**Kick-off: overhead gantry for imaging potted plants**

Plant research groups photograph the same pots every day, by hand, and the pictures never line up. We will build them a greenhouse gantry that carries a camera head over the pots and images each one from above. We expect to sell 40 a year, built to order. It is a mid-priced instrument: cost matters, but a lost season of data matters more.

**Crop.** 48 pots stand on the floor, six across at 314 mm and eight along at 392 mm. The lens must reach every pot's centre, at any height from 400 to 850 mm above the floor. With the head raised, everything must pass over plants 700 mm tall. Pictures should repeat within 1 mm.

**Ratings.** 300 mm/s over the crop and 100 mm/s up and down. Users hang their own instruments round the lens, up to 10 kg, on four M6 and a 6 mm dowel on a 90 mm circle.

**Site.** Everything, at every position, stays within 4.5 by 2.5 m and under a shade screen at 3.0 m. The glasshouse itself can carry nothing. The floor is concrete, may be drilled, and falls up to 12 mm under the machine. No crane gets in, so keep the total under 250 kg. Supply is single-phase 220 V, 1.5 kW at most. Expect sun, 5 to 40 °C, drips and fertiliser mist.

**People.** Students work beside it. It needs an emergency stop on each long side, no open pinch points at the drives, and a head that stays up when the power fails.

**Making.** We have a general machine shop with turning, milling, sheet metal, welding, printing and assembly. Outside firms supply castings, mouldings, extrusions, forgings, rubber, springs, circuit boards and coatings.

---

**What the pot grid asks**

The outer pot centres are 5 × 314 = 1,570 mm apart across and 7 × 392 = 2,744 mm along. I give the lens 1,600 by 3,000 mm between the end buffers. It moves from 340 to 980 mm above the floor, a stroke of 640.

I estimate 19 kg for mast and head, 12 kg for the carriage and 97 kg for the bridge with its beam. With a 10 kg instrument, 29 kg is lifted, 41 kg crosses and 138 kg travels.

**Rails on posts, and six of them**

A portal on floor rails would put its tracks in the drain water and its legs among people. I raise the rails to 1,000 mm, so that only the bridge moves.

With the carriage at one side, a truck carries half the bridge and 0.9 of the carriage load: (48.5 + 36.9) × 9.81 = 840 N. The rail is an 80 mm high I section (I about 1.3 × 10⁶ mm⁴). As a simple span of 1,850 mm it sags about 1.2 mm. Four posts would double the span and give eight times that, so there are six.

Each 60 mm square post stands round one M16 anchor rod in a 32 mm bore, which lets it shift 8 mm each way. Four jack screws raise it by up to 15 mm before grouting. The rod is drawn to 35 kN, which keeps a foot shut up to about 420 N m. The cross drive at its limit puts 393 N × 1 m on three posts together.

**A mast that moves as a whole, in front of the bridge**

A fixed column reaching down to 400 mm would plough through 700 mm plants. So the whole mast climbs, and its cable carrier peaks at 2,585 mm.

Two beams with the mast between them would balance better and centre the reach, but they need a second beam and split the deck. I hang the mast in front of one beam. The price is that the lens lies 516 mm ahead of the trucks' middle, and the bridge wants to tip forward.

**Keeping the bridge square and on its rails**

Acetal wheels, 60 mm in diameter, run on the rail heads at a wheelbase of 580 mm. Four cam followers grip the left rail only, 620 mm apart, with 0.2 mm of play a side. The right truck floats 4 mm each way, which takes up rail gauge and heat growth (2,000 mm × 23 × 10⁻⁶ × 35 K = 1.6 mm).

Friction drive would slip on wet rails. A stainless module 1.5 rack therefore lies sunk in each head, and one motor turns both pinions through a 15 mm cross shaft. At the torque limit each half of the shaft twists about 0.5 mm at the pinion's rim.

Hooks reach under the heads with 1.5 mm of room, to catch a bridge that lifts.

**Three drives from one motor size**

All axes use a 1.27 N m servo, limited to 1.5 N m so that the 15 N m gearboxes survive.

- **Travel:** 1.27 × 10 × 0.9 / 0.030 m = 380 N, against about 200 N at 1 m/s² with friction.
- **Cross:** a 40 mm toothed belt moves 205 mm a turn and gives about 330 N, against 105 N. A 20 mm screw of 10 mm lead would need 1,800 rpm over 1.8 m, and it whirls near 1,000.
- **Lift:** a 20 × 10 ball screw gives about 720 N, against 310 N. Holding 29 kg takes 285 N × 10 mm / 2π = 0.45 N m, and the motor's brake holds 1.3.

The carriage runs on two size 15 guides, 60 mm apart. Its 41 kg hangs about 150 mm ahead of them. That makes 60 N m, or 1.0 kN on each guide, shared by two blocks. Another pair of these guides leads the mast.

**Stopping at the ends**

Limit switches act in the drives, 20 mm before the buffers on travel and 10 mm on the other axes. I estimate stops of 18, 8 and 2 mm from full speed. Rubber buffers take the rest.

**What is made, and how**

At 40 machines a year the long sections pay for dies: rail, post, truck, cross member, beam and mast, all in 6063-T6. The rails alone need 80 × 3.75 = 300 m a year. The dies also form the screw ports, the rack groove and the raised pads that are milled into guide seats.

Blocks and flat brackets are 6061-T6, milled or laser cut. Covers and the deck are 5052-H32 sheet, most of it folded. Shafts and axles are 303 stainless. The two nip guards and the cable hood are printed in ASA, since 80 and 40 a year don't justify moulds.

Servos, reducers, guides, ball screw, belts, racks, cable carriers and switchgear are bought.

**Water, sun and cables**

The electrics stand in a gasketed housing on the deck, with split cable entries and a cowl over the fan. Air enters through a filter from below. The beam's cover is fixed at one end and slides at the other, so that the sun doesn't bow it.

Three cable carriers serve the axes. The camera's network cable goes over a spring reel with a slip ring.

**Building and servicing it**

1. Posts and rails are levelled, gauged and grouted, and the racks go in.
2. The bridge is built on a bench, lifted by four people and rolled on from one end.
3. It is squared with both pinions in mesh, and then the shaft's clamp hubs are tightened.
4. Stops, mast, head, cables, the shaft's cover and the hood follow.

A wheel comes out through the truck's end once the end piece is off and the axle is pushed out. Backlash is set from under the deck, with the shaft's cover off.

**Check against the brief**

- **48 pots:** met, but narrowly. The limit switches leave the lens ±790 mm for columns at ±785, and 10 mm beyond the last row, so the pots must be set out from the rails.
- **Lens height:** met, 350 to 970 mm between the limit switches, for the 400 to 850 asked.
- **700 mm plants:** met. The lowest part over the crop is the climate probe, at 870 mm.
- **Speeds:** met by calculation, with every motor below 1,000 rpm.
- **10 kg instrument and its flange:** met for drive force and fit. Tipping is to be tested: I estimate 150 N m holding the bridge down against 130 N m in a stop at the torque limit. Should a limit switch fail, the two buffers push back with about 2 × 150 N/mm × 8 mm = 2.4 kN and the bridge tips into its hooks, whose strength has to be worked out.
- **1 mm repeat:** missed between cold and hot days, otherwise to be tested. Heat growth shifts the right-hand column by 1.6 × 1,785 / 2,000 = 1.4 mm across, and the front row, 1,790 mm from the middle posts, by up to 1.6 × 1,790 / 2,000 = 1.4 mm along, so the controller must correct both axes from temperature sensors on beam and rail. The sensors' places and leads have to be worked out, since all ten cable entries of the housing are taken. The steel racks grow less than the rails, so pictures from a cold and a hot day must show whether the correction is enough. The mast's open section twists, so pictures must wait until it settles.
- **Space:** met, about 3.96 by 2.23 m and 2.59 m high, within 4.5 by 2.5 m and 3.0 m. The head overhangs the rail ends by about 200 mm.
- **Mass:** estimated at 210 to 220 kg; to be weighed.
- **Floor fall:** met, 15 mm of jacking for a fall of 12 mm.
- **Glasshouse carries nothing:** met, the six posts take it all to the floor.
- **Supply:** rated 220 V, 1.5 kW; draw to be measured.
- **Drips, mist and heat:** to be tested. The slot in the mast's back is open until its band is fitted, and even then mist may get in.
- **Emergency stops:** missed on the left side. There is one toward each end of the bridge and one on the isolator box, but on the left side the only one travels with the bridge, so it can be 3 m away. A rope-pull stop along the left posts must join the stop circuit, with its cable ducted across the floor. The rope's supports and the cable's way into the isolator box have to be worked out.
- **Pinch points:** missed, and to be inspected once covered. The cross belt's pulleys are guarded and its transfer belt is cased. Under the deck the cross shaft and its couplings would turn within reach of hands, so a folded cover, screwed to the cross members, encloses them. But fingers can reach the ball nut through the mast's slot. A band that lets the nut pass must close the slot; its room has to be worked out.
- **Power failure:** met for the lift by the brake, 1.3 N m against 0.45 N m. Travel and cross have no brake.
- **Cost:** not costed; parts, dies and shop hours must be priced before release.

Other points stay open. The rails are long enough for ten rows of pots, but the last two would be out of reach. The 0.2 mm of room at each wheel axle's head can close within tolerances, so the head must be turned thinner. Some plugs on the switch board are alike, so they must be keyed against swapping, and the limits must be tested after any rewiring.

Still missing from the model below, and no release without them: rope-pull stop, slot band and heat correction.

design.py (build123d, millimetres) builds the pieces and their assembly, and ends with product, the parts list, where each made piece names the folder of its shop programs. Its other words: bodies: what moves as one, the first standing still; joins: how the copies of a body hold; joints: a tree, each at 0 in the pose drawn; stops: copies that meet at the end of a range; couples: gears, screws, belts and cables; cables: drawn only; order: each copy with the way it comes from, and how far; show: about six seconds of the product at work; stands: false if it is held, hung or bolted down; mounted: what a wall, door or bench holds; slings: cloth or cord fast to two bodies; carries: the load of its use; yearly: how many are made in a year; spec: the ratings, loads, sizes and flows of such a product; drives: what moves each axis; tools: tool points with their payload. Part 1 of 5:

FILE: design.py
"""Greenhouse plant phenotyping gantry.

A bridge rolls along two rails (travel, y), a carriage crosses it (cross, x), and a mast lowers the camera head (lift, z).
"""
import math
from contextlib import contextmanager
from functools import cache

from build123d import *


RIGHT, BACK, UP = Vector(1, 0, 0), Vector(0, 1, 0), Vector(0, 0, 1)
LEFT, FRONT, DOWN = -RIGHT, -BACK, -UP
SIDES = (-1, 1)
CUT = Mode.SUBTRACT

# ---- Standard sizes
PITCH = {3: 0.5, 4: 0.7, 5: 0.8, 6: 1, 8: 1.25, 16: 2}
TAP_DRILL = {3: 2.5, 4: 3.3, 5: 4.2, 6: 5, 8: 6.8, 16: 14}
CLEAR = {3: 3.4, 4: 4.5, 5: 5.5, 6: 6.6, 8: 9}
COUNTERBORE = {4: 8, 5: 9.5, 6: 11}
CAP_HEAD = {3: (5.5, 2.5), 4: (7, 3), 5: (8.5, 4), 6: (10, 5), 8: (13, 6)}  # ISO 4762: head, key
BUTTON_HEAD = {3: (5.7, 2), 4: (7.6, 2.5), 5: (9.5, 3), 6: (10.5, 4), 8: (14, 5)}  # ISO 7380: head, key
BEARINGS = {6001: (12, 28, 8, 17.1), 6002: (15, 32, 9, 20.4)}  # bore, outside, width, inner ring
DOWEL, DOWEL_TIGHT, DOWEL_FREE = 6, 5.98, 6.02  # ISO 2338 pin and its two reamed holes
DOWEL_SLOT = (8, 6.04)  # length and width
KEY_W, KEY_DEPTH, SMALL_KEY_W, SMALL_KEY_DEPTH = 5, 3, 4, 2.5  # DIN 6885 keys 5 x 5 and, for a shaft of 12, 4 x 4
LEAD_IN, PRESS_FIT = 0.5, 0.01
CLINCH_HOLE, STUD_HOLE = 5.4, 4
WASHER, KEEPER, TOOTHED_WASHER = (12, 6.4, 1.6), (18, 6.4, 1.6), (8, 4.3, 0.5)  # ISO 7089 M6, ISO 7093 M6, DIN 6798 M4: outside, bore, thickness
THICK_WASHER = (17, 6.4, 3)  # DIN 7349 M6, over slots and wide holes
SHIM_T = 1  # the middle of a set from 0.5 to 1.5
SERVO, SERVO_PILOT, SERVO_PCD, SERVO_SHAFT = 60, 50, 70, 14  # 60-frame servo flange
SERVO_L, BRAKE_SERVO_L, SERVO_PLUG, SERVO_PLUG_X = 110, 150, 16, 14
GUIDE_W, GUIDE_PITCH, GUIDE_END, GUIDE_H, BLOCK_HOLES, BLOCK_L = 15, 60, 20, 28, 26, 61  # size 15 profile guide
SEAT_PAD, SHOULDER_W = 1.5, 3  # a pad on the extrusion, milled away to a guide's seat but for its shoulder
SWITCH_D, SWITCH_L, SWITCH_GAP, SWITCH_PITCH = 8, 50, 1, 25  # M8 x 1 inductive switch, sure to switch at 1.6; its thread sets the gap
BUFFER_D, BUFFER_L, BUFFER_STUD = 30, 25, 10  # about 150 N/mm: the bridge at full speed and force squeezes its two by 8
CHAIN_W, CHAIN_T, CHAIN_ROOM, CHAIN_END, CHAIN_SCREWS = 56, 24, (46, 19), 30, 48  # cable carrier

MAST_X, CROSS_REACH = -414, 800
TRAVEL = (-1600, 1400)
CROSS = (-CROSS_REACH - MAST_X, CROSS_REACH - MAST_X)
LIFT = (-620, 20)
MOTOR_NM, GEARING, EFFICIENCY = 1.27, 10, 0.9  # 400 W servos
TORQUE_LIMIT = 1.5  # N m, set in the drives: the motors could give 3.8, which gearboxes and transfer belt wouldn't bear
# Each axis has a row of three switches: home, the limit at the home end, the limit at the far end. The limits act in the drives themselves.
# The limits trip 20 (travel) or 10 (cross, lift) before the buffers; from full speed the axes stop in 18, 8 and 2.

# ---- Frame
SPAN, BAY, RAIL_TOP = 2000, 1850, 1000
POST, POST_H, GROOVE_W, GROOVE_D = 60, 920, 22, 10
# Each post stands on a sole, round an anchor rod that lets it shift 8 each way. Four jack screws raise it by up to 15 and set it plumb; on a floor that
# falls more, the posts are sawn to suit. With the rails level and to gauge the soles are grouted, and the plugs are drawn to 35 kN through the rails.
# That is 13 MPa on the grout, and a foot stays shut up to 420 N m; the cross axis at its torque limit puts 390 on the three left posts together.
POST_BORE, SOLE_T, POST_CAP_T, JACK_X, JACK_L = 32, 8, 12, 23.5, 25
POST_L, JACKS = POST_H - SOLE_T - POST_CAP_T, [(JACK_X, 0), (0, JACK_X), (-JACK_X, 0), (0, -JACK_X)]
ANCHOR_D, ANCHOR_L = 16, 895  # above the floor; the 160 that are set in resin in the slab are left out
PLUG_D, PLUG_L, PLUG_FLANGE, PLUG_SUNK, PLUG_THREAD, PLUG_SOCKET = 31.7, 60, (40, 6), 0.5, 42, (10, 12)
KEY_HOLE, RAIL_SCREWS = 13.5, [(x, y) for x in (-24.5, 24.5) for y in (-5.5, 5.5)]  # they lie in the post's grooves
RAIL_H, RAIL_WEB, RAIL_HEAD, RAIL_CAP_T = RAIL_TOP - POST_H, 24, 42, 3
RAIL_L = 2 * BAY + POST - 2 * RAIL_CAP_T
RAIL_HALF = [(POST / 2, 0), (POST / 2, 10), (RAIL_WEB / 2, 14), (RAIL_WEB / 2, 60), (RAIL_HEAD / 2, 60), (RAIL_HEAD / 2, RAIL_H)]
RAIL_VOID, RAIL_PORTS = (14, 8, 58), [(-14.5, 70), (14.5, 70)]  # width, floor, ceiling
RACK_W, RACK_H, RACK_SEAT = 15, 13.5, 64.5  # module 1.5 rack up to its pitch line
RACK_SCREWS, RACK_HOLE = range(-1650, 1651, 300), 6.4  # wide holes take up the pitch of the rack's threads; their screws get 3 N m
PINION_W, FLOAT, RELIEF_D = 12, 4, 5  # the right truck floats this far each way, and the rack's groove is relieved for the pinion's teeth
STOP_L, STOP_H, STOP_T, STOP_SCREW_X, STOP_BUFFER = 34, 37, 11, 20, 22
STOP_W, STOP_SCREWS, MAST_STOP_W, MAST_STOP_SCREWS = 30, (-8, 8), 56, (-21, 21)
DOG_L, DOG_W, DOG_T, DOG_SCREWS, DOG_EDGE = 40, 24, 3, (-12, 12), 6
WEB_LINE, RAIL_DOGS = 32, (-1500, 1525)  # height of stops and dogs on the web
TRAY_Y, TRAY_X, TRAY_T, TRAY_LIP = (170, 1815), (8, 148), 2, 30
TRAY_SCREW_X, TRAY_SCREWS = 21, range(230, 1800, 380)
TRAY_CLIP_X, TRAY_CLIPS, FEED_D, TRAY_EARTH = 70, range(400, 1451, 350), 15, (50, 1500)  # under the tray
INLET_AT, INLET, INLET_SCREWS = (104, 1700), (84, 210, 85), [(-31, -70), (-31, 70)]
INLET_OUTLETS, INLET_OUTLET = (30, 10, -10, -30), (10, -22)  # glands for mains, network, stop circuit and earth; their length and height

# ---- Trucks: origin on the rail top under the bridge's middle, +x outward
BRIDGE_Y = 100
TRUCK_W, TRUCK_L, TRUCK_WALL, TRUCK_Z, TRUCK_END_T = 100, 604, 8, (-30, 73), 24
TRUCK_PORTS = [(x, z) for x in (-42, 42) for z in (-13, 64.5)]
# With the payload, the bridge's weight holds it down about the front axle with 150 N m; a stop at the torque limit tips it with 130.
WHEEL_D, WHEEL_W, WHEELBASE, WHEEL_POCKET = 60, 40, 580, 19.5  # the wheels reach into the truck's ends
AXLE_D, AXLE_HEAD, SPACER_D, SPACER_BORE = 11.98, (16, 7.8), 16, 12.3
SPACER_L, INNER_SPACER_L = (TRUCK_W - WHEEL_W) / 2 - TRUCK_WALL - 0.2, WHEEL_W - 2 * BEARINGS[6001][2]
ROLLER_D, ROLLER_Y, ROLLER_PLAY, ROLLER_SHELF = 13, -8, 0.2, 6
ROLLER_HEAD, ROLLER_STUD, ROLLER_THREAD = 10, 13, 7.5  # cam follower CF5
NOTCH_TOP, HOOK_TOP = 1.5, -21.5
ROLLER_X = (RAIL_HEAD + ROLLER_D) / 2 + ROLLER_PLAY
PINION_WINDOW, WINDOW_DEPTH = (76, 65, 12), 17
PINION_D, SHAFT_D, SHAFT_X = 60, 15, (75, 1006)  # 40 teeth of module 1.5
SHAFT_Z = RACK_SEAT + RACK_H - RAIL_H + PINION_D / 2
SHAFT_L, SHAFT_KEY, SHAFT_KEY_AT = SHAFT_X[1] - SHAFT_X[0], 20, 13
TIE_T, TIE_L, TIE_Z = 8, 616, (-25, 73)
TIE_SCREWS, KEEPER_SCREWS = [(s * 170, z) for s in SIDES for z in (6, 48)], [(s * (WHEELBASE / 2 - 15), WHEEL_D / 2) for s in SIDES]
TIE_DOWELS, FLANGE_SCREWS = [(-205, 28), (205, 28)], (-26.5, 26.5)
MESH_PLATE, MESH_T, MESH_SLIDE, MESH_SCREWS = (130, 84), 6, 2, [(y, SHAFT_Z + z) for y in (-52, 52) for z in (-24, 24)]
STRIKER_L, STRIKER_X, STRIKER_H, STRIKER_SCREWS = 120, (19, 50), 35, [(42, -48), (42, 48)]
TRUCK_DECK_SCREWS = (-160, -120, 120, 160)
RAIL_STOPS = (BRIDGE_Y + TRAVEL[0] - STRIKER_L / 2 - BUFFER_L, BRIDGE_Y + TRAVEL[1] + STRIKER_L / 2 + BUFFER_L)

# ---- Deck: origin in the middle of its top
DECK_L, DECK_W, DECK_EDGE, DECK_T = 2100, 660, 22, 2
DECK = Vector(0, BRIDGE_Y, RAIL_TOP + TRUCK_Z[1] + DECK_T)
MEMBER_W, MEMBER_H, MEMBER_Y = 40, 50, (-100, 100)
MEMBER_L = SPAN - TRUCK_W - 2 * TIE_T
MEMBER_PORTS = [(y, z) for y in (-13, 13) for z in (-11, -42)]
MEMBER_CLIPS, MEMBER_CLIP_Z, BUNDLE_D = (-700, -440, -180), -4.5, 8  # for the leads of travel switches and stop box
STOP_BOX_AT, STOP_BOX, STOP_BOX_SCREWS = (-800, 165), (70, 55), (-25, 25)
DECK_SCREWS, FLOOR_SCREWS = (-850, -550, 850), (-260, -75, 100, 370, 640)
GEARBOX_FLANGE, GEARBOX_NECK, GEARBOX_SCREWS, GEARBOX_TOP = 100, 80, 80, 50
COUPLING_X, COUPLING_D, COUPLING_L, COUPLING_SCREW, CLAMP_SCREW = 67, 40, 66, 21, (6, 14)
SHAFT_COVER_L, SHAFT_COVER_Y, SHAFT_PAN, GEARBOX_WINDOW = 1864, (-93, 119), (80, 21), 66  # in its pan the heads of the clamp screws turn at a radius of 22
SHAFT_COVER_SCREWS, SHAFT_COVER_LINE = range(-840, 841, 420), 13  # they run into a port of each cross member
ARM_T, ARM_X, ARM_Y = 5, (985, 1142), (105, 285)
TRAVEL_CHAIN_X, TRAVEL_CHAIN_R, TRAVEL_CHAIN_Y = 1110, 80, (250, 1090, 350)  # fixed end, bend, moving end

# ---- Housing: places on the deck
HOUSING_X, HOUSING_Y, HOUSING_D, HOUSING_H, HOUSING_BEVEL = (-300, 690), 92, 416, 272, 45
SKIN_T, FLOOR_T, FLANGE = 1.5, 6, 24
END_SCREWS, HOOD_TOP_SCREWS, FLANGE_LINE = (-150, 60, 160), (-110, 110), 14
HOOD_SIDE_SCREWS = [(1, 50), (1, 180), (-1, 180)]  # back or front, and height
GASKET_W, GASKET_T, GASKET_GAP = 20, 2, 1.4
ENTRY_Y, ENTRY_Z, ENTRY_WAYS, ENTRY_SCREWS = (-100, 60), 32, range(-42, 43, 21), (-65, 65)
ENTRY, ENTRY_CUT_OUT = (147, 40, 17), (112, 24)  # split frames: the leads go in with their plugs on
COWL, COWL_SCREWS = (108, 124, 35), [(y, z) for y in (-61, 61) for z in (-40, 40)]
FAN, FAN_T, FAN_SCREWS, FAN_AT, BUTTON_AT, BUTTON_HOLE = 92, 25, 82.5, (120, 150), (-20, 205), 22.5
DRIVE_X, DRIVE_Y, DRIVE_W, DRIVE_L, DRIVE_H, DRIVE_SCREWS = (430, 500, 570), 5, 45, 170, 150, (-80, 80)
DIN_X, DIN_Y, DIN_SCREWS = (140, 600), 215, (150, 370, 590)
DIN_UNITS = {"Breaker": (555, 36, 76), "Contactor": (505, 45, 90), "Safety relay": (455, 23, 114), "Power supply": (320, 63, 114),
             "Network switch": (190, 30, 96), "Terminal row": (410, 52, 48)}  # x, width, height
CONTROLLER_AT, CONTROLLER, CONTROLLER_SCREWS = (-170, 10), (130, 180, 60), [(x, y) for x in (-72, 72) for y in (-60, 60)]
BOARD_AT, BOARD, BOARD_T, BOARD_LIFT = (230, 0), (160, 90), 1.6, 10
BOARD_SCREWS = [(x, y) for x in (-75, 0, 75) for y in (-40, 40)]
BOARD_PLUGS = {"supply": (-56, 34), "fan": (-36, 34), "brake": (-16, 34), "controller": (24, 34), "head": (56, 34),
               "stop": (-30, 8), "drives": (45, 8), "travel": (-40, -34), "carriage": (38, -34)}
TRAVEL_PLUG_PITCH, DRIVE_PLUG_PITCH = 13, 15
AIR_AT, AIR_SLOTS, FILTER_SCREWS = (-180, 205), range(-42, 43, 14), (-62, 62)
GROMMET_AT, GROMMET_HOLE, EARTH_AT = (-20, 170), 20, (620, 270)
END_EARTH, HOOD_EARTH = (28, 130), (60, 200)  # studs
CROSS_CHAIN_Y, CROSS_CHAIN_R, CROSS_CHAIN_X = -56, 60, (30, -625)  # fixed end, bend

# ---- Beam: origin in the middle of the face that carries the guides
BEAM = Vector(0, -185, 1161)
BEAM_L, BEAM_D, BEAM_H, BEAM_END_T = 2020, 90, 108, 40
BEAM_WALL, BEAM_LIP, BEAM_PORTS = 7, 22, [(y, z) for y in (13, 47) for z in (-44, 41)]
COVER_Y, COVER_T, COVER_SCREWS, COVER_SLIDE = -41, 5, (-30, 30), 2
GLIDE_HEAD, GLIDE_D, GLIDE_L, GLIDE_HOLE = (14, 1.7), 8.06, COVER_T + 0.2, 7.98
GLIDES = [(x, z) for x in (-61, 141) for z in (-30, 30)]  # in slider and saddle, 0.3 off the cover
FOOT_X, FOOT_Y, FOOT_BOLT_X, FOOT_BOLTS = (925, 1038), (-23, 80), 1027, (25, 65)
FOOT_H = BEAM.Z - BEAM_H / 2 - DECK.Z
CROSS_GUIDE_X, CROSS_GUIDE_HOLES, CROSS_GUIDE_Z = -900, 32, (-30, 30)
PULLEY_X, PULLEY_Z, BELT_Y, BELT_W = (-830, 950), 95.5, 35, 40
BELT_PITCH, BELT_T, PULLEY_TEETH, PULLEY_D, PULLEY_W = 5, 1.5, 41, 64, 45  # AT5: a back of 1.5 under teeth of 1.2
SMALL_TEETH, SMALL_D, SMALL_W, SMALL_BELT_W, SMALL_Y, REDUCER_Z = 28, 43.4, 19, 16, 67, -4.5
CHEEK_T, CHEEK_R, CHEEK_FOOT, CHEEK_SCREWS, CHEEK_Y = 12, 21, (76, 9), (-30, 30), (-24, 43)
NIP_GAP, NIP_X, NIP_FOOT, NIP_SCREWS = 5, (26, 44), ((39, 57), 64, 24), [(50, -27), (50, 27)]  # from the pulley's axis
PULLEY_SHAFT_D, PULLEY_KEY, STUB_D, STUB_END, STUB_KEY = 14, 36, 12, 78, 16
CASE_T, CASE_DEPTH, CASE_ROOM, CASE_W, CASE_FOOT = 34, 27, 54, 70, (120, 80)
CASE_SCREWS, CASE_HOLE = [(x, REDUCER_Z + z) for x in (-50, 50) for z in (-25, 25)], 9  # it slides 1.5 each way
REDUCER_L, REDUCER_SCREWS, CROSS_DOGS = 80, 66, (-770, 875)

# ---- Carriage: origin as the beam's, behind the mast's axis
CARRIAGE = BEAM + RIGHT * MAST_X
SLIDER_X, SLIDER_Z, SLIDER_T, SLIDER_WEB, SLIDER_STEP = (-70, 150), (-71, 135), 20, 11, (-45, 75)
SLIDER_Y = -GUIDE_H - SLIDER_T
CROSS_BLOCKS, LIFT_BLOCKS, LIFT_GUIDE_X = (-35, 115), (-26, 179), (-25, 25)
BEAM_STOPS = (-CROSS_REACH + SLIDER_X[0] - BUFFER_L, CROSS_REACH + SLIDER_X[1] + BUFFER_L)
ANVIL_HEAD, ANVIL_STEM, ANVIL_H, ANVIL_SCREWS = (4, 32), (36, 15), 25, (12, 28)
SADDLE_T, SADDLE_TOP, SADDLE_WING, SADDLE_TOWER = 12, 219, (-148, 51), 115
SADDLE_Y = SLIDER_Y - SADDLE_T
SADDLE_SCREWS = [(-58, -63.5), (60, -63.5), (138, -63.5), (-58, 65.5), (138, 65.5), (138, 120)]
SADDLE_DOWELS, NUT_SCREWS = [(100, -63.5), (118, 100)], (44, 64)
TOP_T, TOP_X, TOP_Y, TOP_TAB, TOP_SCREWS = 8, (-45, 150), (SLIDER_Y, 78), (36, 70, 158), (-30, 40, 100)
JAW_X, JAW, JAW_SCREWS, JAW_SLIDE = (41, 83), (35, 70, 18), (-27.5, 27.5), 4  # the left jaw slides
JAW_TEETH, JAW_GROOVE, DRAW_SCREW = 6, (45, 3.6, 1.3), (12, -11)
JAW_CHANNEL = BELT_T - 0.2  # so the pad squeezes the belt's back
PAD_T = SLIDER_Z[1] - PULLEY_Z - PULLEY_D / 2 - BELT_T
LEAD_HOLE = 12  # passes an M8 plug
ANGLE, ANGLE_T, ANGLE_L, ANGLE_LINE, ANGLE_SCREWS = 30, 4, 80, 21, (-12.5, 12.5)
CROSS_SWITCH, LIFT_SWITCH = (40, 78), (54, 79)  # the switch angle's corner as x, z
BRACKET_T, HANGER_T, HANGER_X, HANGER_SCREW_X = 3, 4, (0, 38, 70), 58
LIFT_CHAIN_X, LIFT_CHAIN_Y, LIFT_CHAIN_R, LIFT_CHAIN_Z = 14, -164, 85, (1380, 2478)  # fixed end, bend
REST_H, REST_T, REST_SCREWS = 300, 12, (-20, 0, 20)
POLE_X, POLE_D, POLE_WALL, POLE_Z, POLE_CLAMPS = -122, 28, 3, (-251, 877), (-34, 34)
POLE_GRIP = 4.9  # of the grommet for the sensors' leads
POLE_CLAMP, POLE_SCREWS, POLE_SEAT_SCREWS = (50, 17.5, 32), (-19, 19), [(-19, -9), (19, 9)]
REEL_AT, REEL_D, REEL_T, REEL_WEB, REEL_RIM, REEL_SLOT_R = (222, 244), 170, 8, 4, 14, 48
REEL_Y, DRUM_D, DRUM_W, DRUM_PCD, REEL_HUB = -92, 70, 30, 52, 28
REEL_BRACKET_T, REEL_BRACKET_SCREWS = 8, [(x, z) for x in (64, 100) for z in (166, 204)]
BOW_X, BOW_Z, BOW_BAR = 281, (299, 353), 10
JUNCTION_AT, JUNCTION_SCREWS = (81, 285), (-52, 52)

# ---- Mast: origin on the ball screw's axis at the mast's lower end
MAST_W, MAST_L, MAST_Y = 86, 1250, (-37, 38)
MAST = Vector(MAST_X, CARRIAGE.Y + SADDLE_Y - GUIDE_H - MAST_Y[1], 1060)
MAST_CAVITY, MAST_SLOT, MAST_PORTS = (76, 62), 28, [(x, y) for x in (-38.5, 38.5) for y in (-25, 25)]
LIFT_GUIDE_Z, LIFT_GUIDE_HOLES, LIFT_DOGS = 5, 16, (150, 835)
MAST_STOP_Z = CARRIAGE.Z + SADDLE_TOP - LIFT[0] + BUFFER_L - MAST.Z
STRIP_Y, STRIP_Z, STRIP_LEG, STRIP_SCREW_Y, STRIP_SCREWS = -47, 320, 42, -14, range(420, 1231, 270)
WINDOW, WINDOWS, TOP_WINDOW = (33, 52), range(452, 1111, 94), (1188, 24)
EYE_Z, EYE_D, EYE_T, EYE_NECK, EYE_BORE = 1228, 44, 8, 24, 16
EYE_REACH, EYE_GROOVE, EYE_SCREW_Y = 19, (21.9, 3.5), -34
LEAD_ARM_Z, LEAD_ARM_Y, LEAD_ARM_L, LEAD_ARM_FOOT = 1210, (2, 46), 95, 50
LEAD_ARM_SCREWS, LEAD_GRIP, LEAD_GRIP_L = [(10, -18), (10, -38)], (80, CARRIAGE.Y + REEL_Y - MAST.Y), 57  # in the drum's plane
DUCT_HOLES, DUCT_HOLE_D = [(-21, 1157), (21, 1157)], 24
DUCT_CLIP_X, DUCT_CLIPS, HEAD_CABLE_D = 26, (520, 1060), 5
CAP_T, CAP_SLOT, CAP_LANES = 10, (34, 18), (-8, 0, 8)  # the slot passes the motor's plugs
MAST_FOOT_T, MAST_DRAINS = 25, (-27, 27)
CHAIN_FOOT, CHAIN_FOOT_SCREWS = 36, [(x, 24) for x in (-10, 10)]
SCREW_D, SCREW_LEAD, NUT_D, NUT_PCD, NUT_BLOCK = 20, 10, 36, 47, (60, 52, 40)  # 20 x 10 ball screw
NUT_Z = CARRIAGE.Z + sum(NUT_SCREWS) / 2 + NUT_BLOCK[2] / 2 - MAST.Z
MOTOR_BLOCK_Z, MOTOR_BLOCK_H, SUPPORT_PILOT, SUPPORT_PCD = 845, 80, 40, 50  # FK15 support unit
MOTOR_BLOCK_SCREWS, LIFT_SET_SCREWS = [(x, z) for x in (-24, 24) for z in (26, 54)], (39, 58)

# ---- Head: origin on the lens axis at its underside
HEAD_W, HEAD_H, HEAD_FRONT, HEAD_BACK, HEAD_T = 146, 332, -59, 68, 10
HEAD = Vector(MAST_X, MAST.Y + MAST_Y[0] - HEAD_BACK, 1047)
HEAD_IN, LID_RIM_T, LID_EAVES = HEAD_W - 2 * SKIN_T, 3, 2
HEAD_SIDE_H = HEAD_H - LID_RIM_T
HEAD_SCREWS, HEAD_DOWELS = [(x, z) for x in (-30, 30) for z in (150, 210)], [(0, 150), (0, 210)]
LID_SCREWS, COVER_SIDE_SCREWS = (-58, 58), (-48, 30)
TUBE_L, TUBE_D, TUBE_BORE, TUBE_RING, TUBE_RIM, TUBE_SEAT = 87, 64, 48, 69, 76, 3
TUBE_PCD, BEZEL_PCD, BEZEL_T, GLASS = 56, 68, 3, (58, 3)
SENSOR_X, SENSOR_Y, SENSOR_SCREWS, SNOUT = 54, -30, (-17, 17), 18  # they look past the lens tube at 15 degrees
CAMERA, CAMERA_Z, CAMERA_SCREWS = (29, 44, 70), 45, [(y, z) for y in (-12, 12) for z in (22, 52)]
CAMERA_BRACKET_SCREWS, HUB_Z, HUB_SCREWS = [(42, 72), (42, 102)], 265, (-55, 55)
HOOD_W, HOOD_Y, HOOD_H, HOOD_KNEE, HOOD_SCREWS = 94, (-24, 57.5), 76, (22, 41), [(-36, -8), (36, -8)]
HEAD_CABLE_X, HEAD_CABLE_Y, HEAD_DRAINS, LENS_SEAL = 24, 40, [(-55, 12), (55, 12)], (52, 40, HEAD_T)
TOOL_PCD = 90  # the payload's flange round the lens tube: four M6 and a dowel

# ---- The pots that it images. The rails end with the lens over the eighth row: the last two rows are out of its reach.
POT_D, POT_H, SOIL_Z, PLANT_H = 230, 115, 100, 170
POT_X, POT_Y = range(-785, 786, 314), range(-1790, 1739, 392)


# ---- Features. A hole is given by its mouths and by the way that their face looks.
def facing(point, way):
    return Location(Plane(origin=point, z_dir=way))


def square(size, centre=(0, 0)):
    return [(centre[0] + u * size / 2, centre[1] + v * size / 2) for u in SIDES for v in SIDES]


def on_circle(diameter):
    return square(diameter / math.sqrt(2))


def mirrored(half):
    return half + [(-u, v) for u, v in reversed(half)]


def block(x, y, z, mode=Mode.ADD):
    with Locations((min(x), min(y), min(z))):
        Box(abs(x[1] - x[0]), abs(y[1] - y[0]), abs(z[1] - z[0]), align=Align.MIN, mode=mode)


def boss(diameter, height, feet=((0, 0, 0),), way=UP, mode=Mode.ADD):
    with Locations(*(facing(foot, way) for foot in feet)):
        Cylinder(diameter / 2, height, align=(Align.CENTER, Align.CENTER, Align.MIN), mode=mode)


def drill(diameter, depth, mouths, face):
    boss(diameter, depth, mouths, -face, CUT)


def chamfer_mouth(diameter, size, mouths, face):
    with Locations(*(facing(mouth, -face) for mouth in mouths)):
        Cone(diameter / 2 + size, diameter / 2, size, align=(Align.CENTER, Align.CENTER, Align.MIN), mode=CUT)


def seat(diameter, depth, mouths, face):
    """A bore that locates something, with its lead-in."""
    drill(diameter, depth, mouths, face)
    chamfer_mouth(diameter, LEAD_IN, mouths, face)


def tap(size, depth, mouths, face):
    """A blind thread, drilled three pitches deeper. A through thread is a plain hole of its major diameter."""
    drill(size, depth, mouths, face)
    drill(TAP_DRILL[size], depth + 3 * PITCH[size], mouths, face)


def counterbore(size, depth, mouths, face):
    drill(CLEAR[size], depth, mouths, face)
    drill(COUNTERBORE[size], size + 0.5, mouths, face)


def countersink(size, depth, mouths, face):
    drill(CLEAR[size], depth, mouths, face)
    chamfer_mouth(CLEAR[size], (2.24 * size - CLEAR[size]) / 2, mouths, face)


def hex_socket(across, depth, top):
    with BuildSketch() as socket:
        RegularPolygon(across / 2, 6, major_radius=False)
    extrude(Plane.XY.offset(top) * socket.sketch, -depth, mode=CUT)


def keyways(slots, plane, width=KEY_W):
    """The outlines of keyways, each given by its place along the plane's x and its length."""
    with BuildSketch() as outlines:
        for x, length in slots:
            with Locations((x, 0)):
                SlotOverall(length, width)
    return plane * outlines.sketch


def dowel_slot(mouth, along, face):
    """The outline of the slot for a pair's second dowel. It lies along the line to the first, so that their distance is free."""
    with BuildSketch() as slot:
        SlotOverall(*DOWEL_SLOT)
    return Plane(mouth, x_dir=along, z_dir=face) * slot.sketch


def outline(points, outer, inner=None):
    """A polygon, given counter-clockwise, with its outside and inside corners rounded."""
    with BuildSketch() as shape:
        Polygon(*points, align=None)
        turns = [(Vector(b) - Vector(a)).cross(Vector(c) - Vector(b)).Z for a, b, c in zip(points[-1:] + points, points, points[1:] + points)]
        for radius, sign in ((outer, 1), (inner or outer, -1)):
            corners = [Vector(p) for p, turn in zip(points, turns) if turn * sign > 0]
            if radius and corners:
                fillet([v for v in shape.vertices() if any((Vector(v) - p).length < 0.01 for p in corners)], radius)
    return shape.sketch


def folded(points, thickness):
    """The section of a sheet whose middle follows the points, bent at a radius of one thickness."""
    with BuildSketch() as section:
        with BuildLine():
            FilletPolyline(*points, radius=1.5 * thickness)
        trace(line_width=thickness)
    return section.sketch


def turned(half_section, axis=Axis.Z):
    """Revolves (radius, length) points about an axis of the piece."""
    plane = Plane((0, 0, 0), x_dir=RIGHT, z_dir=RIGHT.cross(axis.direction))
    with BuildSketch() as half:
        Polygon(*half_section, align=None)
    revolve(plane * half.sketch, axis)


def sleeve(outside, bore, start, end, edge=LEAD_IN):
    """Half section of a bush, or with no bore of a pin, with chamfered ends."""
    r, b = outside / 2, bore / 2
    return [(b, start), (r - edge, start), (r, start + edge), (r, end - edge), (r - edge, end), (b, end)]


# ---- Frame
def post_section():
    with BuildSketch() as section:
        Rectangle(POST, POST)
        with PolarLocations(POST / 2, 4):
            Rectangle(2 * GROOVE_D, GROOVE_W, mode=CUT)
        fillet(section.vertices(), 2)
        Circle(POST_BORE / 2, mode=CUT)
        with Locations(*square(41)):
            RectangleRounded(12, 12, 2, mode=CUT)
    return section.sketch


@cache
def make_post():
    with BuildPart() as post:
        extrude(post_section(), POST_L)
    return post.part


def post_plate(thickness):
    with BuildPart() as plate:
        with BuildSketch():
            RectangleRounded(POST, POST, 2)
            Circle(POST_BORE / 2, mode=CUT)
        extrude(amount=thickness)
    return plate.part


@cache
def make_floor_sole():  # drawn at its lowest, before it is jacked up and grouted
    with BuildPart() as sole:
        add(post_plate(SOLE_T))
        drill(6, SOLE_T, [(x, y, SOLE_T) for x, y in JACKS], UP)
    return sole.part


@cache
def make_post_cap():
    flange, thick = PLUG_FLANGE
    with BuildPart() as cap:
        add(post_plate(POST_CAP_T))
        drill(flange + 1, thick + PLUG_SUNK, [(0, 0, POST_CAP_T)], UP)
        drill(CLEAR[5], POST_CAP_T, [(x, y, POST_CAP_T) for x, y in RAIL_SCREWS], UP)
    return cap.part


@cache
def make_post_plug():
    """The anchor rod's sleeve nut, which goes on greased. It draws cap, post and sole onto the floor."""
    (flange, thick), r = PLUG_FLANGE, PLUG_D / 2
    with BuildPart() as plug:
        turned([(0, -PLUG_L), (r - 1, -PLUG_L), (r, 1 - PLUG_L), (r, -thick), (flange / 2, -thick), (flange / 2, -LEAD_IN), (flange / 2 - LEAD_IN, 0), (0, 0)])
        tap(ANCHOR_D, PLUG_THREAD, [(0, 0, -PLUG_L)], DOWN)
        hex_socket(*PLUG_SOCKET, 0)
    return plug.part


def rail_section():
    width, floor, ceiling = RAIL_VOID
    groove, relief, ledge = RACK_W / 2 + 0.3, PINION_W / 2 + FLOAT + 0.3, RAIL_H - RELIEF_D
    with BuildSketch() as section:
        add(outline(mirrored(RAIL_HALF + [(relief, RAIL_H), (relief, ledge), (groove, ledge), (groove, RACK_SEAT)]), 1, 0.5))
        with Locations((0, (floor + ceiling) / 2)):
            RectangleRounded(width, ceiling - floor, 0.5, mode=CUT)
        with Locations(*RAIL_PORTS):
            Circle(TAP_DRILL[5] / 2, mode=CUT)
    return section.sketch


@cache
def make_rail():
    _, floor, ceiling = RAIL_VOID
    posts = (-BAY, 0, BAY)
    with BuildPart() as rail:
        extrude(Plane.XZ * rail_section(), RAIL_L / 2, both=True)
        drill(KEY_HOLE, RACK_SEAT, [(0, y, 0) for y in posts], DOWN)
        drill(5, 14, [(x, post + y, 0) for post in posts for x, y in RAIL_SCREWS], DOWN)
        drill(10, floor, [(0, y, 0) for y in RACK_SCREWS], DOWN)
        drill(RACK_HOLE, RACK_SEAT - ceiling, [(0, y, ceiling) for y in RACK_SCREWS], DOWN)
        drill(5, 14, [(TRAY_SCREW_X, y, 0) for y in TRAY_SCREWS], DOWN)
        drill(5, 5, [(RAIL_WEB / 2, stop + side * STOP_SCREW_X, WEB_LINE + z) for side, stop in zip(SIDES, RAIL_STOPS) for z in STOP_SCREWS], RIGHT)
        drill(4, 5, [(RAIL_WEB / 2, dog + y, WEB_LINE + DOG_EDGE) for dog in RAIL_DOGS for y in DOG_SCREWS], RIGHT)
        for side in SIDES:
            drill(5, 14, [(x, side * RAIL_L / 2, z) for x, z in RAIL_PORTS], BACK * side)
    return rail.part


@cache
def make_rail_cap():
    with BuildPart() as cap:
        extrude(Plane.XZ * outline(mirrored(RAIL_HALF), 1), RAIL_CAP_T)
        drill(CLEAR[5], RAIL_CAP_T, [(x, 0, z) for x, z in RAIL_PORTS], BACK)
    return cap.part


def buffer_stop(width, screws):
    with BuildPart() as stop:
        with BuildSketch():
            RectangleRounded(STOP_L, width, 1, align=(Align.MIN, Align.CENTER))
        extrude(amount=STOP_H)
        block((STOP_T, STOP_L), (-width / 2, width / 2), (STOP_T, STOP_H), CUT)
        drill(CLEAR[5], STOP_T, [(STOP_SCREW_X, y, STOP_T) for y in screws], UP)
        drill(8, STOP_T, [(0, 0, STOP_BUFFER)], LEFT)
    return stop.part


@cache
def make_stop():
    return buffer_stop(STOP_W, STOP_SCREWS)


@cache
def make_mast_stop():
    """Bridges the mast's slot."""
    return buffer_stop(MAST_STOP_W, MAST_STOP_SCREWS)


@cache
def make_switch_dog():
    with BuildPart() as dog:
        with BuildSketch():
            RectangleRounded(DOG_L, DOG_W, 2)
        extrude(amount=DOG_T)
        drill(CLEAR[4], DOG_T, [(x, DOG_EDGE, DOG_T) for x in DOG_SCREWS], UP)
    return dog.part


@cache
def make_chain_tray():
    (inner, outer), (start, end), mid = TRAY_X, TRAY_Y, TRAY_T / 2
    with BuildPart() as tray:
        extrude(Plane.XZ.offset(-end) * folded([(inner, -mid), (outer - mid, -mid), (outer - mid, TRAY_LIP)], TRAY_T), end - start)
        drill(CLEAR[5], TRAY_T, [(TRAY_SCREW_X, y, 0) for y in TRAY_SCREWS] + [(INLET_AT[0] + x, INLET_AT[1] + y, 0) for x, y in INLET_SCREWS], UP)
        drill(CLEAR[4], TRAY_T, [(TRAVEL_CHAIN_X - SPAN / 2 + s * CHAIN_SCREWS / 2, TRAVEL_CHAIN_Y[0] + CHAIN_END / 2, 0) for s in SIDES], UP)
        drill(STUD_HOLE, TRAY_T, [(*TRAY_EARTH, 0)], UP)
        drill(CLINCH_HOLE, TRAY_T, [(TRAY_CLIP_X, y, 0) for y in TRAY_CLIPS], UP)
    return tray.part


# ---- Trucks
def truck_section():
    (low, top), outer = TRUCK_Z, TRUCK_W / 2
    inner, ceiling = outer - TRUCK_WALL, top - TRUCK_WALL
    half = [(35, ceiling), (35, 58), (inner, 58), (inner, -6), (34, -6), (34, low), (outer, low), (outer, top)]
    with BuildSketch() as section:
        add(outline(mirrored(half), 1, 0.5))
        with Locations(*TRUCK_PORTS):
            Circle(TAP_DRILL[5] / 2, mode=CUT)
    return section.sketch


def pinion_window():
    with BuildSketch() as window:
        RectangleRounded(*PINION_WINDOW)
    return Plane((-TRUCK_W / 2, 0, SHAFT_Z), x_dir=BACK, z_dir=LEFT) * window.sketch


def truck_dowel_slot():
    return dowel_slot((-TRUCK_W / 2, *TIE_DOWELS[1]), BACK, LEFT)


@cache
def make_truck():
    (low, top), inside = TRUCK_Z, -TRUCK_W / 2
    axles = [(inside, side * WHEELBASE / 2, WHEEL_D / 2) for side in SIDES]
    bolts = [(FOOT_BOLT_X - SPAN / 2, side * (BEAM.Y + y - BRIDGE_Y), top) for side in SIDES for y in FOOT_BOLTS]
    with BuildPart() as truck:
        extrude(Plane.XZ * truck_section(), TRUCK_L / 2, both=True)
        extrude(pinion_window(), -WINDOW_DEPTH, mode=CUT)
        drill(12.02, TRUCK_W, axles, LEFT)
        drill(6, TRUCK_WALL, [(inside, y, z) for y, z in TIE_SCREWS + KEEPER_SCREWS], LEFT)
        drill(DOWEL_FREE, TRUCK_WALL, [(inside, *TIE_DOWELS[0])], LEFT)
        extrude(truck_dowel_slot(), -TRUCK_WALL, mode=CUT)
        drill(CLEAR[8], TRUCK_WALL, bolts, UP)
        drill(6, TRUCK_WALL, [(0, y, top) for y in TRUCK_DECK_SCREWS], UP)
        tap(5, 12, [(side * x, y, low) for side in SIDES for x, y in STRIKER_SCREWS], DOWN)
        for side in SIDES:
            drill(5, 14, [(x, side * TRUCK_L / 2, z) for x, z in TRUCK_PORTS], BACK * side)
    return truck.part


@cache
def make_truck_end():
    """Closes the truck round a wheel. Its hooks reach under the rail head, and the two shelves behind them take guide rollers with their nuts."""
    (low, top), outer, shelf = TRUCK_Z, TRUCK_W / 2, NOTCH_TOP + ROLLER_SHELF
    notch, hook, wheel = RAIL_HEAD / 2 + FLOAT + 2, RAIL_WEB / 2 + FLOAT + 0.5, WHEEL_W / 2 + 1.5
    with BuildPart() as end:
        half = [(notch, NOTCH_TOP), (notch, HOOK_TOP), (hook, HOOK_TOP), (hook, low), (outer, low), (outer, top)]
        extrude(Plane.XZ * outline(mirrored(half), 1, 4.5), TRUCK_END_T)
        with BuildSketch(Plane.XZ):
            with Locations((0, NOTCH_TOP)):
                RectangleRounded(76, 60, 4.5, align=(Align.CENTER, Align.MAX))
        extrude(amount=-2 * ROLLER_Y, mode=CUT)
        extrude(Plane.XZ * outline(mirrored([(wheel, HOOK_TOP / 2), (wheel, shelf), (37, shelf), (37, WHEEL_D)]), 4.5, 1), WHEEL_POCKET, mode=CUT)
        counterbore(5, TRUCK_END_T, [(x, -TRUCK_END_T, z) for x, z in TRUCK_PORTS], FRONT)
        drill(5.02, ROLLER_SHELF, [(side * ROLLER_X, ROLLER_Y, NOTCH_TOP) for side in SIDES], DOWN)
    return end.part


@cache
def make_wheel():
    """Its bearings are pressed in, and shut in between its shoulders and the spacers."""
    _, outside, width, _ = BEARINGS[6001]
    with BuildPart() as wheel:
        turned(sleeve(WHEEL_D, outside - 4, -WHEEL_W / 2, WHEEL_W / 2, 1))
        for side in SIDES:
            seat(outside - 0.08, width, [(0, 0, side * WHEEL_W / 2)], UP * side)
    return wheel.part


@cache
def make_wheel_axle():
    """With its keeper washer off, it pushes out through the tie plate, and the wheel rolls out of the truck's end."""
    head, thick = AXLE_HEAD
    with BuildPart() as axle:
        turned([(0, -thick), (head / 2, -thick), (head / 2, 0), (AXLE_D / 2, 0), (AXLE_D / 2, TRUCK_W - 1), (AXLE_D / 2 - 1, TRUCK_W), (0, TRUCK_W)])
    return axle.part


def axle_sleeve(length):
    with BuildPart() as spacer:
        turned(sleeve(SPACER_D, SPACER_BORE, 0, length, 0.3))
    return spacer.part


@cache
def make_wheel_spacer():
    return axle_sleeve(SPACER_L)


@cache
def make_bearing_spacer():
    return axle_sleeve(INNER_SPACER_L)


@cache
def make_tie_plate():
    """Joins a truck to the cross members."""
    low, top = TIE_Z
    with BuildPart() as plate:
        with BuildSketch(Plane.YZ):
            with Locations((0, (low + top) / 2)):
                RectangleRounded(TIE_L, top - low, 4)
            with Locations((0, SHAFT_Z)):
                RectangleRounded(*PINION_WINDOW, mode=CUT)
        extrude(amount=-TIE_T)
        drill(AXLE_HEAD[0] + 1, TIE_T, [(0, side * WHEELBASE / 2, WHEEL_D / 2) for side in SIDES], RIGHT)
        countersink(6, TIE_T, [(0, member + y, top + z) for member in MEMBER_Y for y, z in MEMBER_PORTS], RIGHT)
        drill(CLEAR[6], TIE_T, [(0, y, z) for y, z in TIE_SCREWS + KEEPER_SCREWS], RIGHT)
        drill(DOWEL_TIGHT, TIE_T, [(0, y, z) for y, z in TIE_DOWELS], RIGHT)
        drill(6, TIE_T, [(0, y, z) for y, z in MESH_SCREWS], RIGHT)
    return plate.part


@cache
def make_mesh_plate():
    """Carries the pinion's bearing. Its slots set the backlash, from under the deck, with the bridge on its rails."""
    with BuildPart() as plate:
        with BuildSketch(Plane.YZ):
            with Locations((0, SHAFT_Z)):
                RectangleRounded(*MESH_PLATE, 4)
                Circle(11, mode=CUT)
            with Locations(*MESH_SCREWS):
                SlotCenterToCenter(2 * MESH_SLIDE, CLEAR[6], rotation=90, mode=CUT)
        extrude(amount=-MESH_T)
        drill(6, MESH_T, [(0, y, SHAFT_Z) for y in FLANGE_SCREWS], RIGHT)
    return plate.part


@cache
def make_striker():
    """Hangs under a truck, meets the buffers and holds the travel switches."""
    near, far = STRIKER_X
    with BuildPart() as striker:
        with BuildSketch(Plane.YZ.offset(near)):
            RectangleRounded(STRIKER_L, STRIKER_H, 1, align=(Align.CENTER, Align.MAX))
        extrude(amount=far - near)
        counterbore(5, STRIKER_H, [(x, y, -STRIKER_H) for x, y in STRIKER_SCREWS], DOWN)
        drill(SWITCH_D, far - near, [(far, k * SWITCH_PITCH, WEB_LINE - DOG_EDGE - RAIL_H - TRUCK_Z[0]) for k in (-1, 0, 1)], RIGHT)
    return striker.part


# ---- Deck and travel drive
def member_section():
    half = [(7, -47), (7, -37), (17, -37), (17, -16), (7, -16), (7, -7)]
    with BuildSketch() as section:
        RectangleRounded(MEMBER_W, MEMBER_H, 2, align=(Align.CENTER, Align.MAX))
        add(outline(mirrored(half), 1.5), mode=CUT)
        with Locations(*MEMBER_PORTS):
            Circle(TAP_DRILL[6] / 2, mode=CUT)
    return section.sketch


@cache
def make_cross_member():
    with BuildPart() as member:
        extrude(Plane.YZ * member_section(), MEMBER_L / 2, both=True)
        drill(6, 7, [(x, 0, 0) for x in DECK_SCREWS + FLOOR_SCREWS], UP)
        tap(4, 7, [(x, MEMBER_W / 2, MEMBER_CLIP_Z) for x in MEMBER_CLIPS], BACK)
        drill(4, 7, [(x, SHAFT_COVER_LINE, -MEMBER_H) for x in SHAFT_COVER_SCREWS], DOWN)
        for side in SIDES:
            drill(6, 20, [(side * MEMBER_L / 2, y, z) for y, z in MEMBER_PORTS], RIGHT * side)
    return member.part


def cross_shaft_keyway():
    return keyways([(SHAFT_L - SHAFT_KEY_AT, SHAFT_KEY)], Plane((0, 0, -SHAFT_D / 2), x_dir=RIGHT, z_dir=DOWN))


@cache
def make_cross_shaft():
    """Keyed to its pinion. Its plain end is clamped in the coupling once the bridge stands square with both pinions in mesh."""
    with BuildPart() as shaft:
        boss(SHAFT_D, SHAFT_L, way=RIGHT)
        extrude(cross_shaft_keyway(), -KEY_DEPTH, mode=CUT)
    return shaft.part


@cache
def make_shaft_cover():
    """Encloses the cross shaft and its couplings from below, round the gearbox. Its notches pass the heads of the mesh plates' screws."""
    (front, back), (width, depth), mid = SHAFT_COVER_Y, SHAFT_PAN, SKIN_T / 2
    half, low = width / 2, -depth - mid
    with BuildPart() as cover:
        section = folded([(front, -mid), (-half, -mid), (-half, low), (half, low), (half, -mid), (back, -mid)], SKIN_T)
        extrude(Plane.YZ * section, SHAFT_COVER_L / 2, both=True)
        with BuildSketch(Plane.XY.offset(-depth)):
            RectangleRounded(GEARBOX_WINDOW, GEARBOX_WINDOW, 3)
        extrude(amount=-SKIN_T, mode=CUT)
        drill(CLEAR[4], SKIN_T, [(x, member + SHAFT_COVER_LINE, 0) for x in SHAFT_COVER_SCREWS for member in MEMBER_Y], UP)
        drill(16, SKIN_T, [(side * SHAFT_COVER_L / 2, y, 0) for side in SIDES for y, _ in MESH_SCREWS[::2]], UP)
    return cover.part


def end_screws():
    return [(x, HOUSING_Y + y) for x in (HOUSING_X[0] + FLANGE_LINE, HOUSING_X[1] - FLANGE_LINE) for y in END_SCREWS]


def air_slots():
    with BuildSketch() as slots:
        with Locations(*((AIR_AT[0] + x, AIR_AT[1]) for x in AIR_SLOTS)):
            SlotOverall(90, 7, rotation=90)
    return slots.sketch


@cache
def make_deck():
    mid, edge = -DECK_T / 2, DECK_W / 2 - DECK_T / 2
    screws = [(x, y, 0) for x in DECK_SCREWS + FLOOR_SCREWS for y in MEMBER_Y] + [(s * SPAN / 2, y, 0) for s in SIDES for y in TRUCK_DECK_SCREWS]
    with BuildPart() as deck:
        extrude(Plane.YZ * folded([(-edge, -DECK_EDGE), (-edge, mid), (edge, mid), (edge, -DECK_EDGE)], DECK_T), DECK_L / 2, both=True)
        with BuildSketch():
            RectangleRounded(GEARBOX_FLANGE + 4, GEARBOX_FLANGE + 4, 4)
            add(air_slots())
        extrude(amount=-DECK_T, mode=CUT)
        drill(CLEAR[6], DECK_T, screws, UP)
        drill(CLEAR[8], DECK_T, [(s * FOOT_BOLT_X, BEAM.Y + y - BRIDGE_Y, 0) for s in SIDES for y in FOOT_BOLTS], UP)
        drill(CLEAR[4], DECK_T, [(CROSS_CHAIN_X[0] - CHAIN_END / 2, CROSS_CHAIN_Y - BRIDGE_Y + s * CHAIN_SCREWS / 2, 0) for s in SIDES], UP)
        drill(CLEAR[4], DECK_T, [(x, y, 0) for x, y in end_screws()], UP)
        drill(CLEAR[4], DECK_T, [(STOP_BOX_AT[0] + x, STOP_BOX_AT[1], 0) for x in STOP_BOX_SCREWS], UP)
        drill(12.5, DECK_T, [(*STOP_BOX_AT, 0)], UP)
        drill(GROMMET_HOLE + 10, DECK_T, [(*GROMMET_AT, 0)], UP)
    return deck.part


@cache
def make_chain_arm():
    (inner, outer), (start, end) = ARM_X, ARM_Y
    with BuildPart() as arm:
        extrude(outline([(inner, start), (inner + 40, start), (outer, end - 45), (outer, end), (inner + 50, end), (inner, start + 75)], 5), ARM_T)
        drill(CLEAR[6], ARM_T, [(SPAN / 2, y, ARM_T) for y in TRUCK_DECK_SCREWS[2:]], UP)
        drill(CLEAR[4], ARM_T, [(TRAVEL_CHAIN_X + s * CHAIN_SCREWS / 2, TRAVEL_CHAIN_Y[2] + CHAIN_END / 2 - BRIDGE_Y, ARM_T) for s in SIDES], UP)
    return arm.part


# ---- Housing
@cache
def make_housing_floor():
    left, right = HOUSING_X
    threads = {3: [(BOARD_AT[0] + x, BOARD_AT[1] + y) for x, y in BOARD_SCREWS],
               4: [(x, DRIVE_Y + y) for x in DRIVE_X for y in DRIVE_SCREWS] + [(x, DIN_Y) for x in DIN_SCREWS]
               + [(CONTROLLER_AT[0] + x, CONTROLLER_AT[1] + y) for x, y in CONTROLLER_SCREWS] + [(AIR_AT[0] + x, AIR_AT[1]) for x in FILTER_SCREWS]
               + [EARTH_AT]}
    with BuildPart() as floor:
        with BuildSketch():
            with Locations(((left + right) / 2, HOUSING_Y)):
                RectangleRounded(right - left, HOUSING_D - 4 * SKIN_T, 3)
            add(air_slots(), mode=CUT)
        extrude(amount=FLOOR_T)
        drill(GEARBOX_NECK + 0.4, FLOOR_T, [(0, 0, FLOOR_T)], UP)
        drill(GROMMET_HOLE, FLOOR_T, [(*GROMMET_AT, FLOOR_T)], UP)
        drill(CLEAR[6], FLOOR_T, [(x, y, FLOOR_T) for x, y in square(GEARBOX_SCREWS) + [(x, y) for x in FLOOR_SCREWS for y in MEMBER_Y]], UP)
        drill(CLEAR[4], FLOOR_T, [(x, y, FLOOR_T) for x, y in end_screws()], UP)
        for size, points in threads.items():
            drill(size, FLOOR_T, [(x, y, FLOOR_T) for x, y in points], UP)
    return floor.part


END_HALF, END_TOP = HOUSING_D / 2 - SKIN_T - GASKET_GAP, HOUSING_H - FLOOR_T - SKIN_T - GASKET_GAP


def end_edge(inset, foot):
    """The corners of a line this far inside the end panels' flanges, from the height of its foot."""
    half, top = END_HALF - inset, END_TOP - inset
    bevel = HOUSING_BEVEL - (SKIN_T / 2 + GASKET_GAP + inset) * (2 - math.sqrt(2))
    return mirrored([(half, foot), (half, top - bevel), (half - bevel, top)])

def housing_end():
    """A panel with six flanges toward -x, standing on z = 0. The sealant that fills the reliefs between them is left out"""
    bend, mid = 2 * SKIN_T, SKIN_T / 2
    corners = end_edge(bend, bend)
    flange = folded([(-mid, -1), (-mid, bend - mid), (-FLANGE, bend - mid)], SKIN_T)
    with BuildPart() as panel:
        with BuildSketch(Plane.YZ):
            Polygon(*corners, align=None)
        extrude(amount=-SKIN_T)
        for start, end in zip(corners, corners[1:] + corners[:1]):
            a, b = Vector(0, *start), Vector(0, *end)
            extrude(Plane((a + b) / 2, x_dir=RIGHT, z_dir=b - a) * flange, (b - a).length / 2 - 2, both=True)
        drill(CLINCH_HOLE, SKIN_T, [(-FLANGE_LINE, y, END_TOP) for y in HOOD_TOP_SCREWS], UP)
    return panel.part


def end_fixings(turn):
    """Holes of an end panel; turn is -1 for the one that stands turned about."""
    drill(CLINCH_HOLE, SKIN_T, [(-FLANGE_LINE, turn * y, 0) for y in END_SCREWS], DOWN)
    for side, z in HOOD_SIDE_SCREWS:
        drill(CLINCH_HOLE, SKIN_T, [(-FLANGE_LINE, turn * side * END_HALF, z)], BACK * turn * side)
    drill(STUD_HOLE, SKIN_T, [(0, *END_EARTH)], RIGHT)


END_NUTS = [(frame + y, ENTRY_Z) for frame in ENTRY_Y for y in ENTRY_SCREWS] + [(FAN_AT[0] + y, FAN_AT[1] + z) for y, z in COWL_SCREWS]


@cache
def make_left_housing_end():
    with BuildPart() as end:
        add(housing_end())
        end_fixings(-1)
    return end.part


@cache
def make_right_housing_end():
    with BuildPart() as end:
        add(housing_end())
        end_fixings(1)
        drill(CLINCH_HOLE, SKIN_T, [(0, y, z) for y, z in END_NUTS], RIGHT)
        drill(BUTTON_HOLE, SKIN_T, [(0, *BUTTON_AT)], RIGHT)
        drill(CLEAR[4], SKIN_T, [(0, y, z) for y, z in square(FAN_SCREWS, FAN_AT)], RIGHT)
        with BuildSketch(Plane.YZ):
            with Locations(*((y, ENTRY_Z) for y in ENTRY_Y)):
                RectangleRounded(*ENTRY_CUT_OUT, 2)
            for z in range(-36, 37, 9):
                with Locations((FAN_AT[0], FAN_AT[1] + z)):
                    SlotOverall(round(2 * math.sqrt(44**2 - z**2)), 5)
        extrude(amount=-SKIN_T, mode=CUT)
    return end.part


@cache
def make_housing_hood():
    (left, right), half, top = HOUSING_X, (HOUSING_D - SKIN_T) / 2, HOUSING_H - SKIN_T / 2
    lines = (left + FLANGE_LINE, right - FLANGE_LINE)
    with BuildPart() as hood:
        section = folded(mirrored([(half, 1), (half, top - HOUSING_BEVEL), (half - HOUSING_BEVEL, top)]), SKIN_T)
        extrude(Plane.YZ.offset(left) * section, right - left, dir=RIGHT)
        drill(CLEAR[4], SKIN_T, [(x, y, HOUSING_H) for x in lines for y in HOOD_TOP_SCREWS], UP)
        for side, z in HOOD_SIDE_SCREWS:
            drill(CLEAR[4], SKIN_T, [(x, side * HOUSING_D / 2, FLOOR_T + z) for x in lines], BACK * side)
        drill(STUD_HOLE, SKIN_T, [(HOOD_EARTH[0], HOUSING_D / 2, HOOD_EARTH[1])], BACK)
    return hood.part


@cache
def make_switch_board():
    with BuildPart() as board:
        with BuildSketch():
            RectangleRounded(*BOARD, 2)
            with Locations(*BOARD_SCREWS):
                Circle(1.6, mode=CUT)
        extrude(amount=BOARD_T)
    return board.part


# ---- Beam and cross drive
def guide_holes(count):
    return [GUIDE_END + k * GUIDE_PITCH for k in range(count)]


def beam_section():
    top, lip, back = BEAM_H / 2, BEAM_H / 2 - 5, BEAM_D - BEAM_WALL
    floor, ceiling = -top + 4, top - BEAM_WALL
    room = [(BEAM_WALL, -38), (19, -38), (19, floor), (41, floor), (41, -38), (53, -38), (53, floor), (back, floor), (back, ceiling),
            (53, ceiling), (53, 35), (41, 35), (41, ceiling), (19, ceiling), (19, 35), (BEAM_WALL, 35)]
    with BuildSketch() as section:
        add(outline([(-BEAM_LIP, -top), (BEAM_D, -top), (BEAM_D, top), (-BEAM_LIP, top), (-BEAM_LIP, lip), (0, lip), (0, -lip), (-BEAM_LIP, -lip)], 1))
        add(outline(room, 1.5), mode=CUT)
        with Locations(*((-SEAT_PAD / 2, z - SHOULDER_W / 2) for z in CROSS_GUIDE_Z)):
            Rectangle(SEAT_PAD, GUIDE_W + SHOULDER_W)
        with Locations(*BEAM_PORTS):
            Circle(TAP_DRILL[6] / 2, mode=CUT)
    return section.sketch


def cheek_screws():
    return [(x + dx, BELT_Y + y + side * CHEEK_T / 2) for x in PULLEY_X for dx in CHEEK_SCREWS for side, y in zip(SIDES, CHEEK_Y)]


@cache
def make_beam():
    top = BEAM_H / 2
    with BuildPart() as beam:
        extrude(Plane.YZ * beam_section(), BEAM_L / 2, both=True)
        for z in CROSS_GUIDE_Z:
            block((-BEAM_L / 2, BEAM_L / 2), (-SEAT_PAD, 0), (z - GUIDE_W / 2, z + GUIDE_W / 2), CUT)
        drill(6, BEAM_WALL, [(PULLEY_X[1] + x, BEAM_D, z) for x, z in CASE_SCREWS], BACK)
        drill(4, BEAM_WALL, [(CROSS_GUIDE_X + x, 0, z) for x in guide_holes(CROSS_GUIDE_HOLES) for z in CROSS_GUIDE_Z], FRONT)
        drill(5, BEAM_WALL, [(stop + side * STOP_SCREW_X, 0, z) for side, stop in zip(SIDES, BEAM_STOPS) for z in STOP_SCREWS], FRONT)
        tap(5, 9, [(x, y, top) for x, y in cheek_screws()], UP)
        tap(5, BEAM_WALL, [(axis - side * x, BELT_Y + y, top) for side, axis in zip(SIDES, PULLEY_X) for x, y in NIP_SCREWS], UP)
        drill(4, 5, [(dog + x, -BEAM_LIP + DOG_EDGE, top) for dog in CROSS_DOGS for x in DOG_SCREWS], UP)
        for side in SIDES:
            drill(6, 20, [(side * BEAM_L / 2, y, z) for y, z in BEAM_PORTS], RIGHT * side)
    return beam.part


def beam_end(side):
    with BuildPart() as end:
        with BuildSketch(Plane.YZ):
            with Locations(((COVER_Y + BEAM_D) / 2, 0)):
                RectangleRounded(BEAM_D - COVER_Y, BEAM_H, 1)
        extrude(amount=side * BEAM_END_T)
        counterbore(6, BEAM_END_T, [(side * BEAM_END_T, y, z) for y, z in BEAM_PORTS], RIGHT * side)
        tap(8, 22, [(side * (FOOT_BOLT_X - BEAM_L / 2), y, -BEAM_H / 2) for y in FOOT_BOLTS], DOWN)
        tap(4, 11, [(side * BEAM_END_T / 2, COVER_Y, z) for z in COVER_SCREWS], FRONT)
    return end.part


@cache
def make_left_beam_end():
    return beam_end(-1)


@cache
def make_right_beam_end():
    return beam_end(1)


@cache
def make_beam_foot():
    (inner, outer), (front, back) = FOOT_X, FOOT_Y
    with BuildPart() as foot:
        with BuildSketch():
            with Locations(((inner + outer) / 2 - FOOT_BOLT_X, (front + back) / 2)):
                RectangleRounded(outer - inner, back - front, 3)
        extrude(amount=FOOT_H / 2, both=True)
        drill(CLEAR[8], FOOT_H, [(0, y, FOOT_H / 2) for y in FOOT_BOLTS], UP)
    return foot.part


COVER_SCREW_X = (BEAM_L + BEAM_END_T) / 2


@cache
def make_beam_cover():
    """Screwed tight at the left. At the right it slides on two bushes, so that the sun doesn't bow it."""
    with BuildPart() as cover:
        with BuildSketch(Plane.XZ):
            RectangleRounded(BEAM_L + 2 * BEAM_END_T, BEAM_H, 1)
            with Locations(*((COVER_SCREW_X, z) for z in COVER_SCREWS)):
                SlotCenterToCenter(2 * COVER_SLIDE, 8.4, mode=CUT)
        extrude(amount=COVER_T)
        drill(CLEAR[4], COVER_T, [(-COVER_SCREW_X, 0, z) for z in COVER_SCREWS], BACK)
    return cover.part


@cache
def make_glide_bush():
    """Eight lead the beam's cover through the carriage, and two hold its sliding end."""
    (head, thick), bore, r = GLIDE_HEAD, CLEAR[4] / 2, GLIDE_D / 2
    with BuildPart() as bush:
        turned([(bore, -GLIDE_L), (r - LEAD_IN, -GLIDE_L), (r, LEAD_IN - GLIDE_L), (r, 0), (head / 2, 0), (head / 2, thick), (bore, thick)])
    return bush.part


def pulley_cheek(relief_depth):
    (length, thick), base = CHEEK_FOOT, BEAM_H / 2 + SHIM_T - PULLEY_Z
    _, outside, width, _ = BEARINGS[6001]
    with BuildPart() as cheek:
        with BuildSketch(Plane.XZ) as side:
            Polygon(*mirrored([(length / 2, base), (length / 2, base + thick), (CHEEK_R, base + thick), (CHEEK_R, 0)]), align=None)
            Circle(CHEEK_R)
            fillet(side.vertices().filter_by(lambda v: abs(abs(v.X) - CHEEK_R) < 0.01 and v.Y < -1), 4.5)
        extrude(amount=CHEEK_T)
        seat(outside + 0.01, width, [(0, 0, 0)], BACK)
        drill(outside - 6, relief_depth, [(0, 0, 0)], BACK)
        drill(CLEAR[5], thick, [(x, -CHEEK_T / 2, base + thick) for x in CHEEK_SCREWS], UP)
    return cheek.part


@cache
def make_pulley_cheek():
    return pulley_cheek(BEARINGS[6001][2] + 1)


@cache
def make_drive_cheek():
    """Bored through for the drive shaft's stub."""
    return pulley_cheek(CHEEK_T)


def case_room():
    with BuildSketch(Plane.XZ) as room:
        with Locations((0, (PULLEY_Z + REDUCER_Z) / 2)):
            SlotCenterToCenter(PULLEY_Z - REDUCER_Z + 4, CASE_ROOM, rotation=90)
    return room.sketch
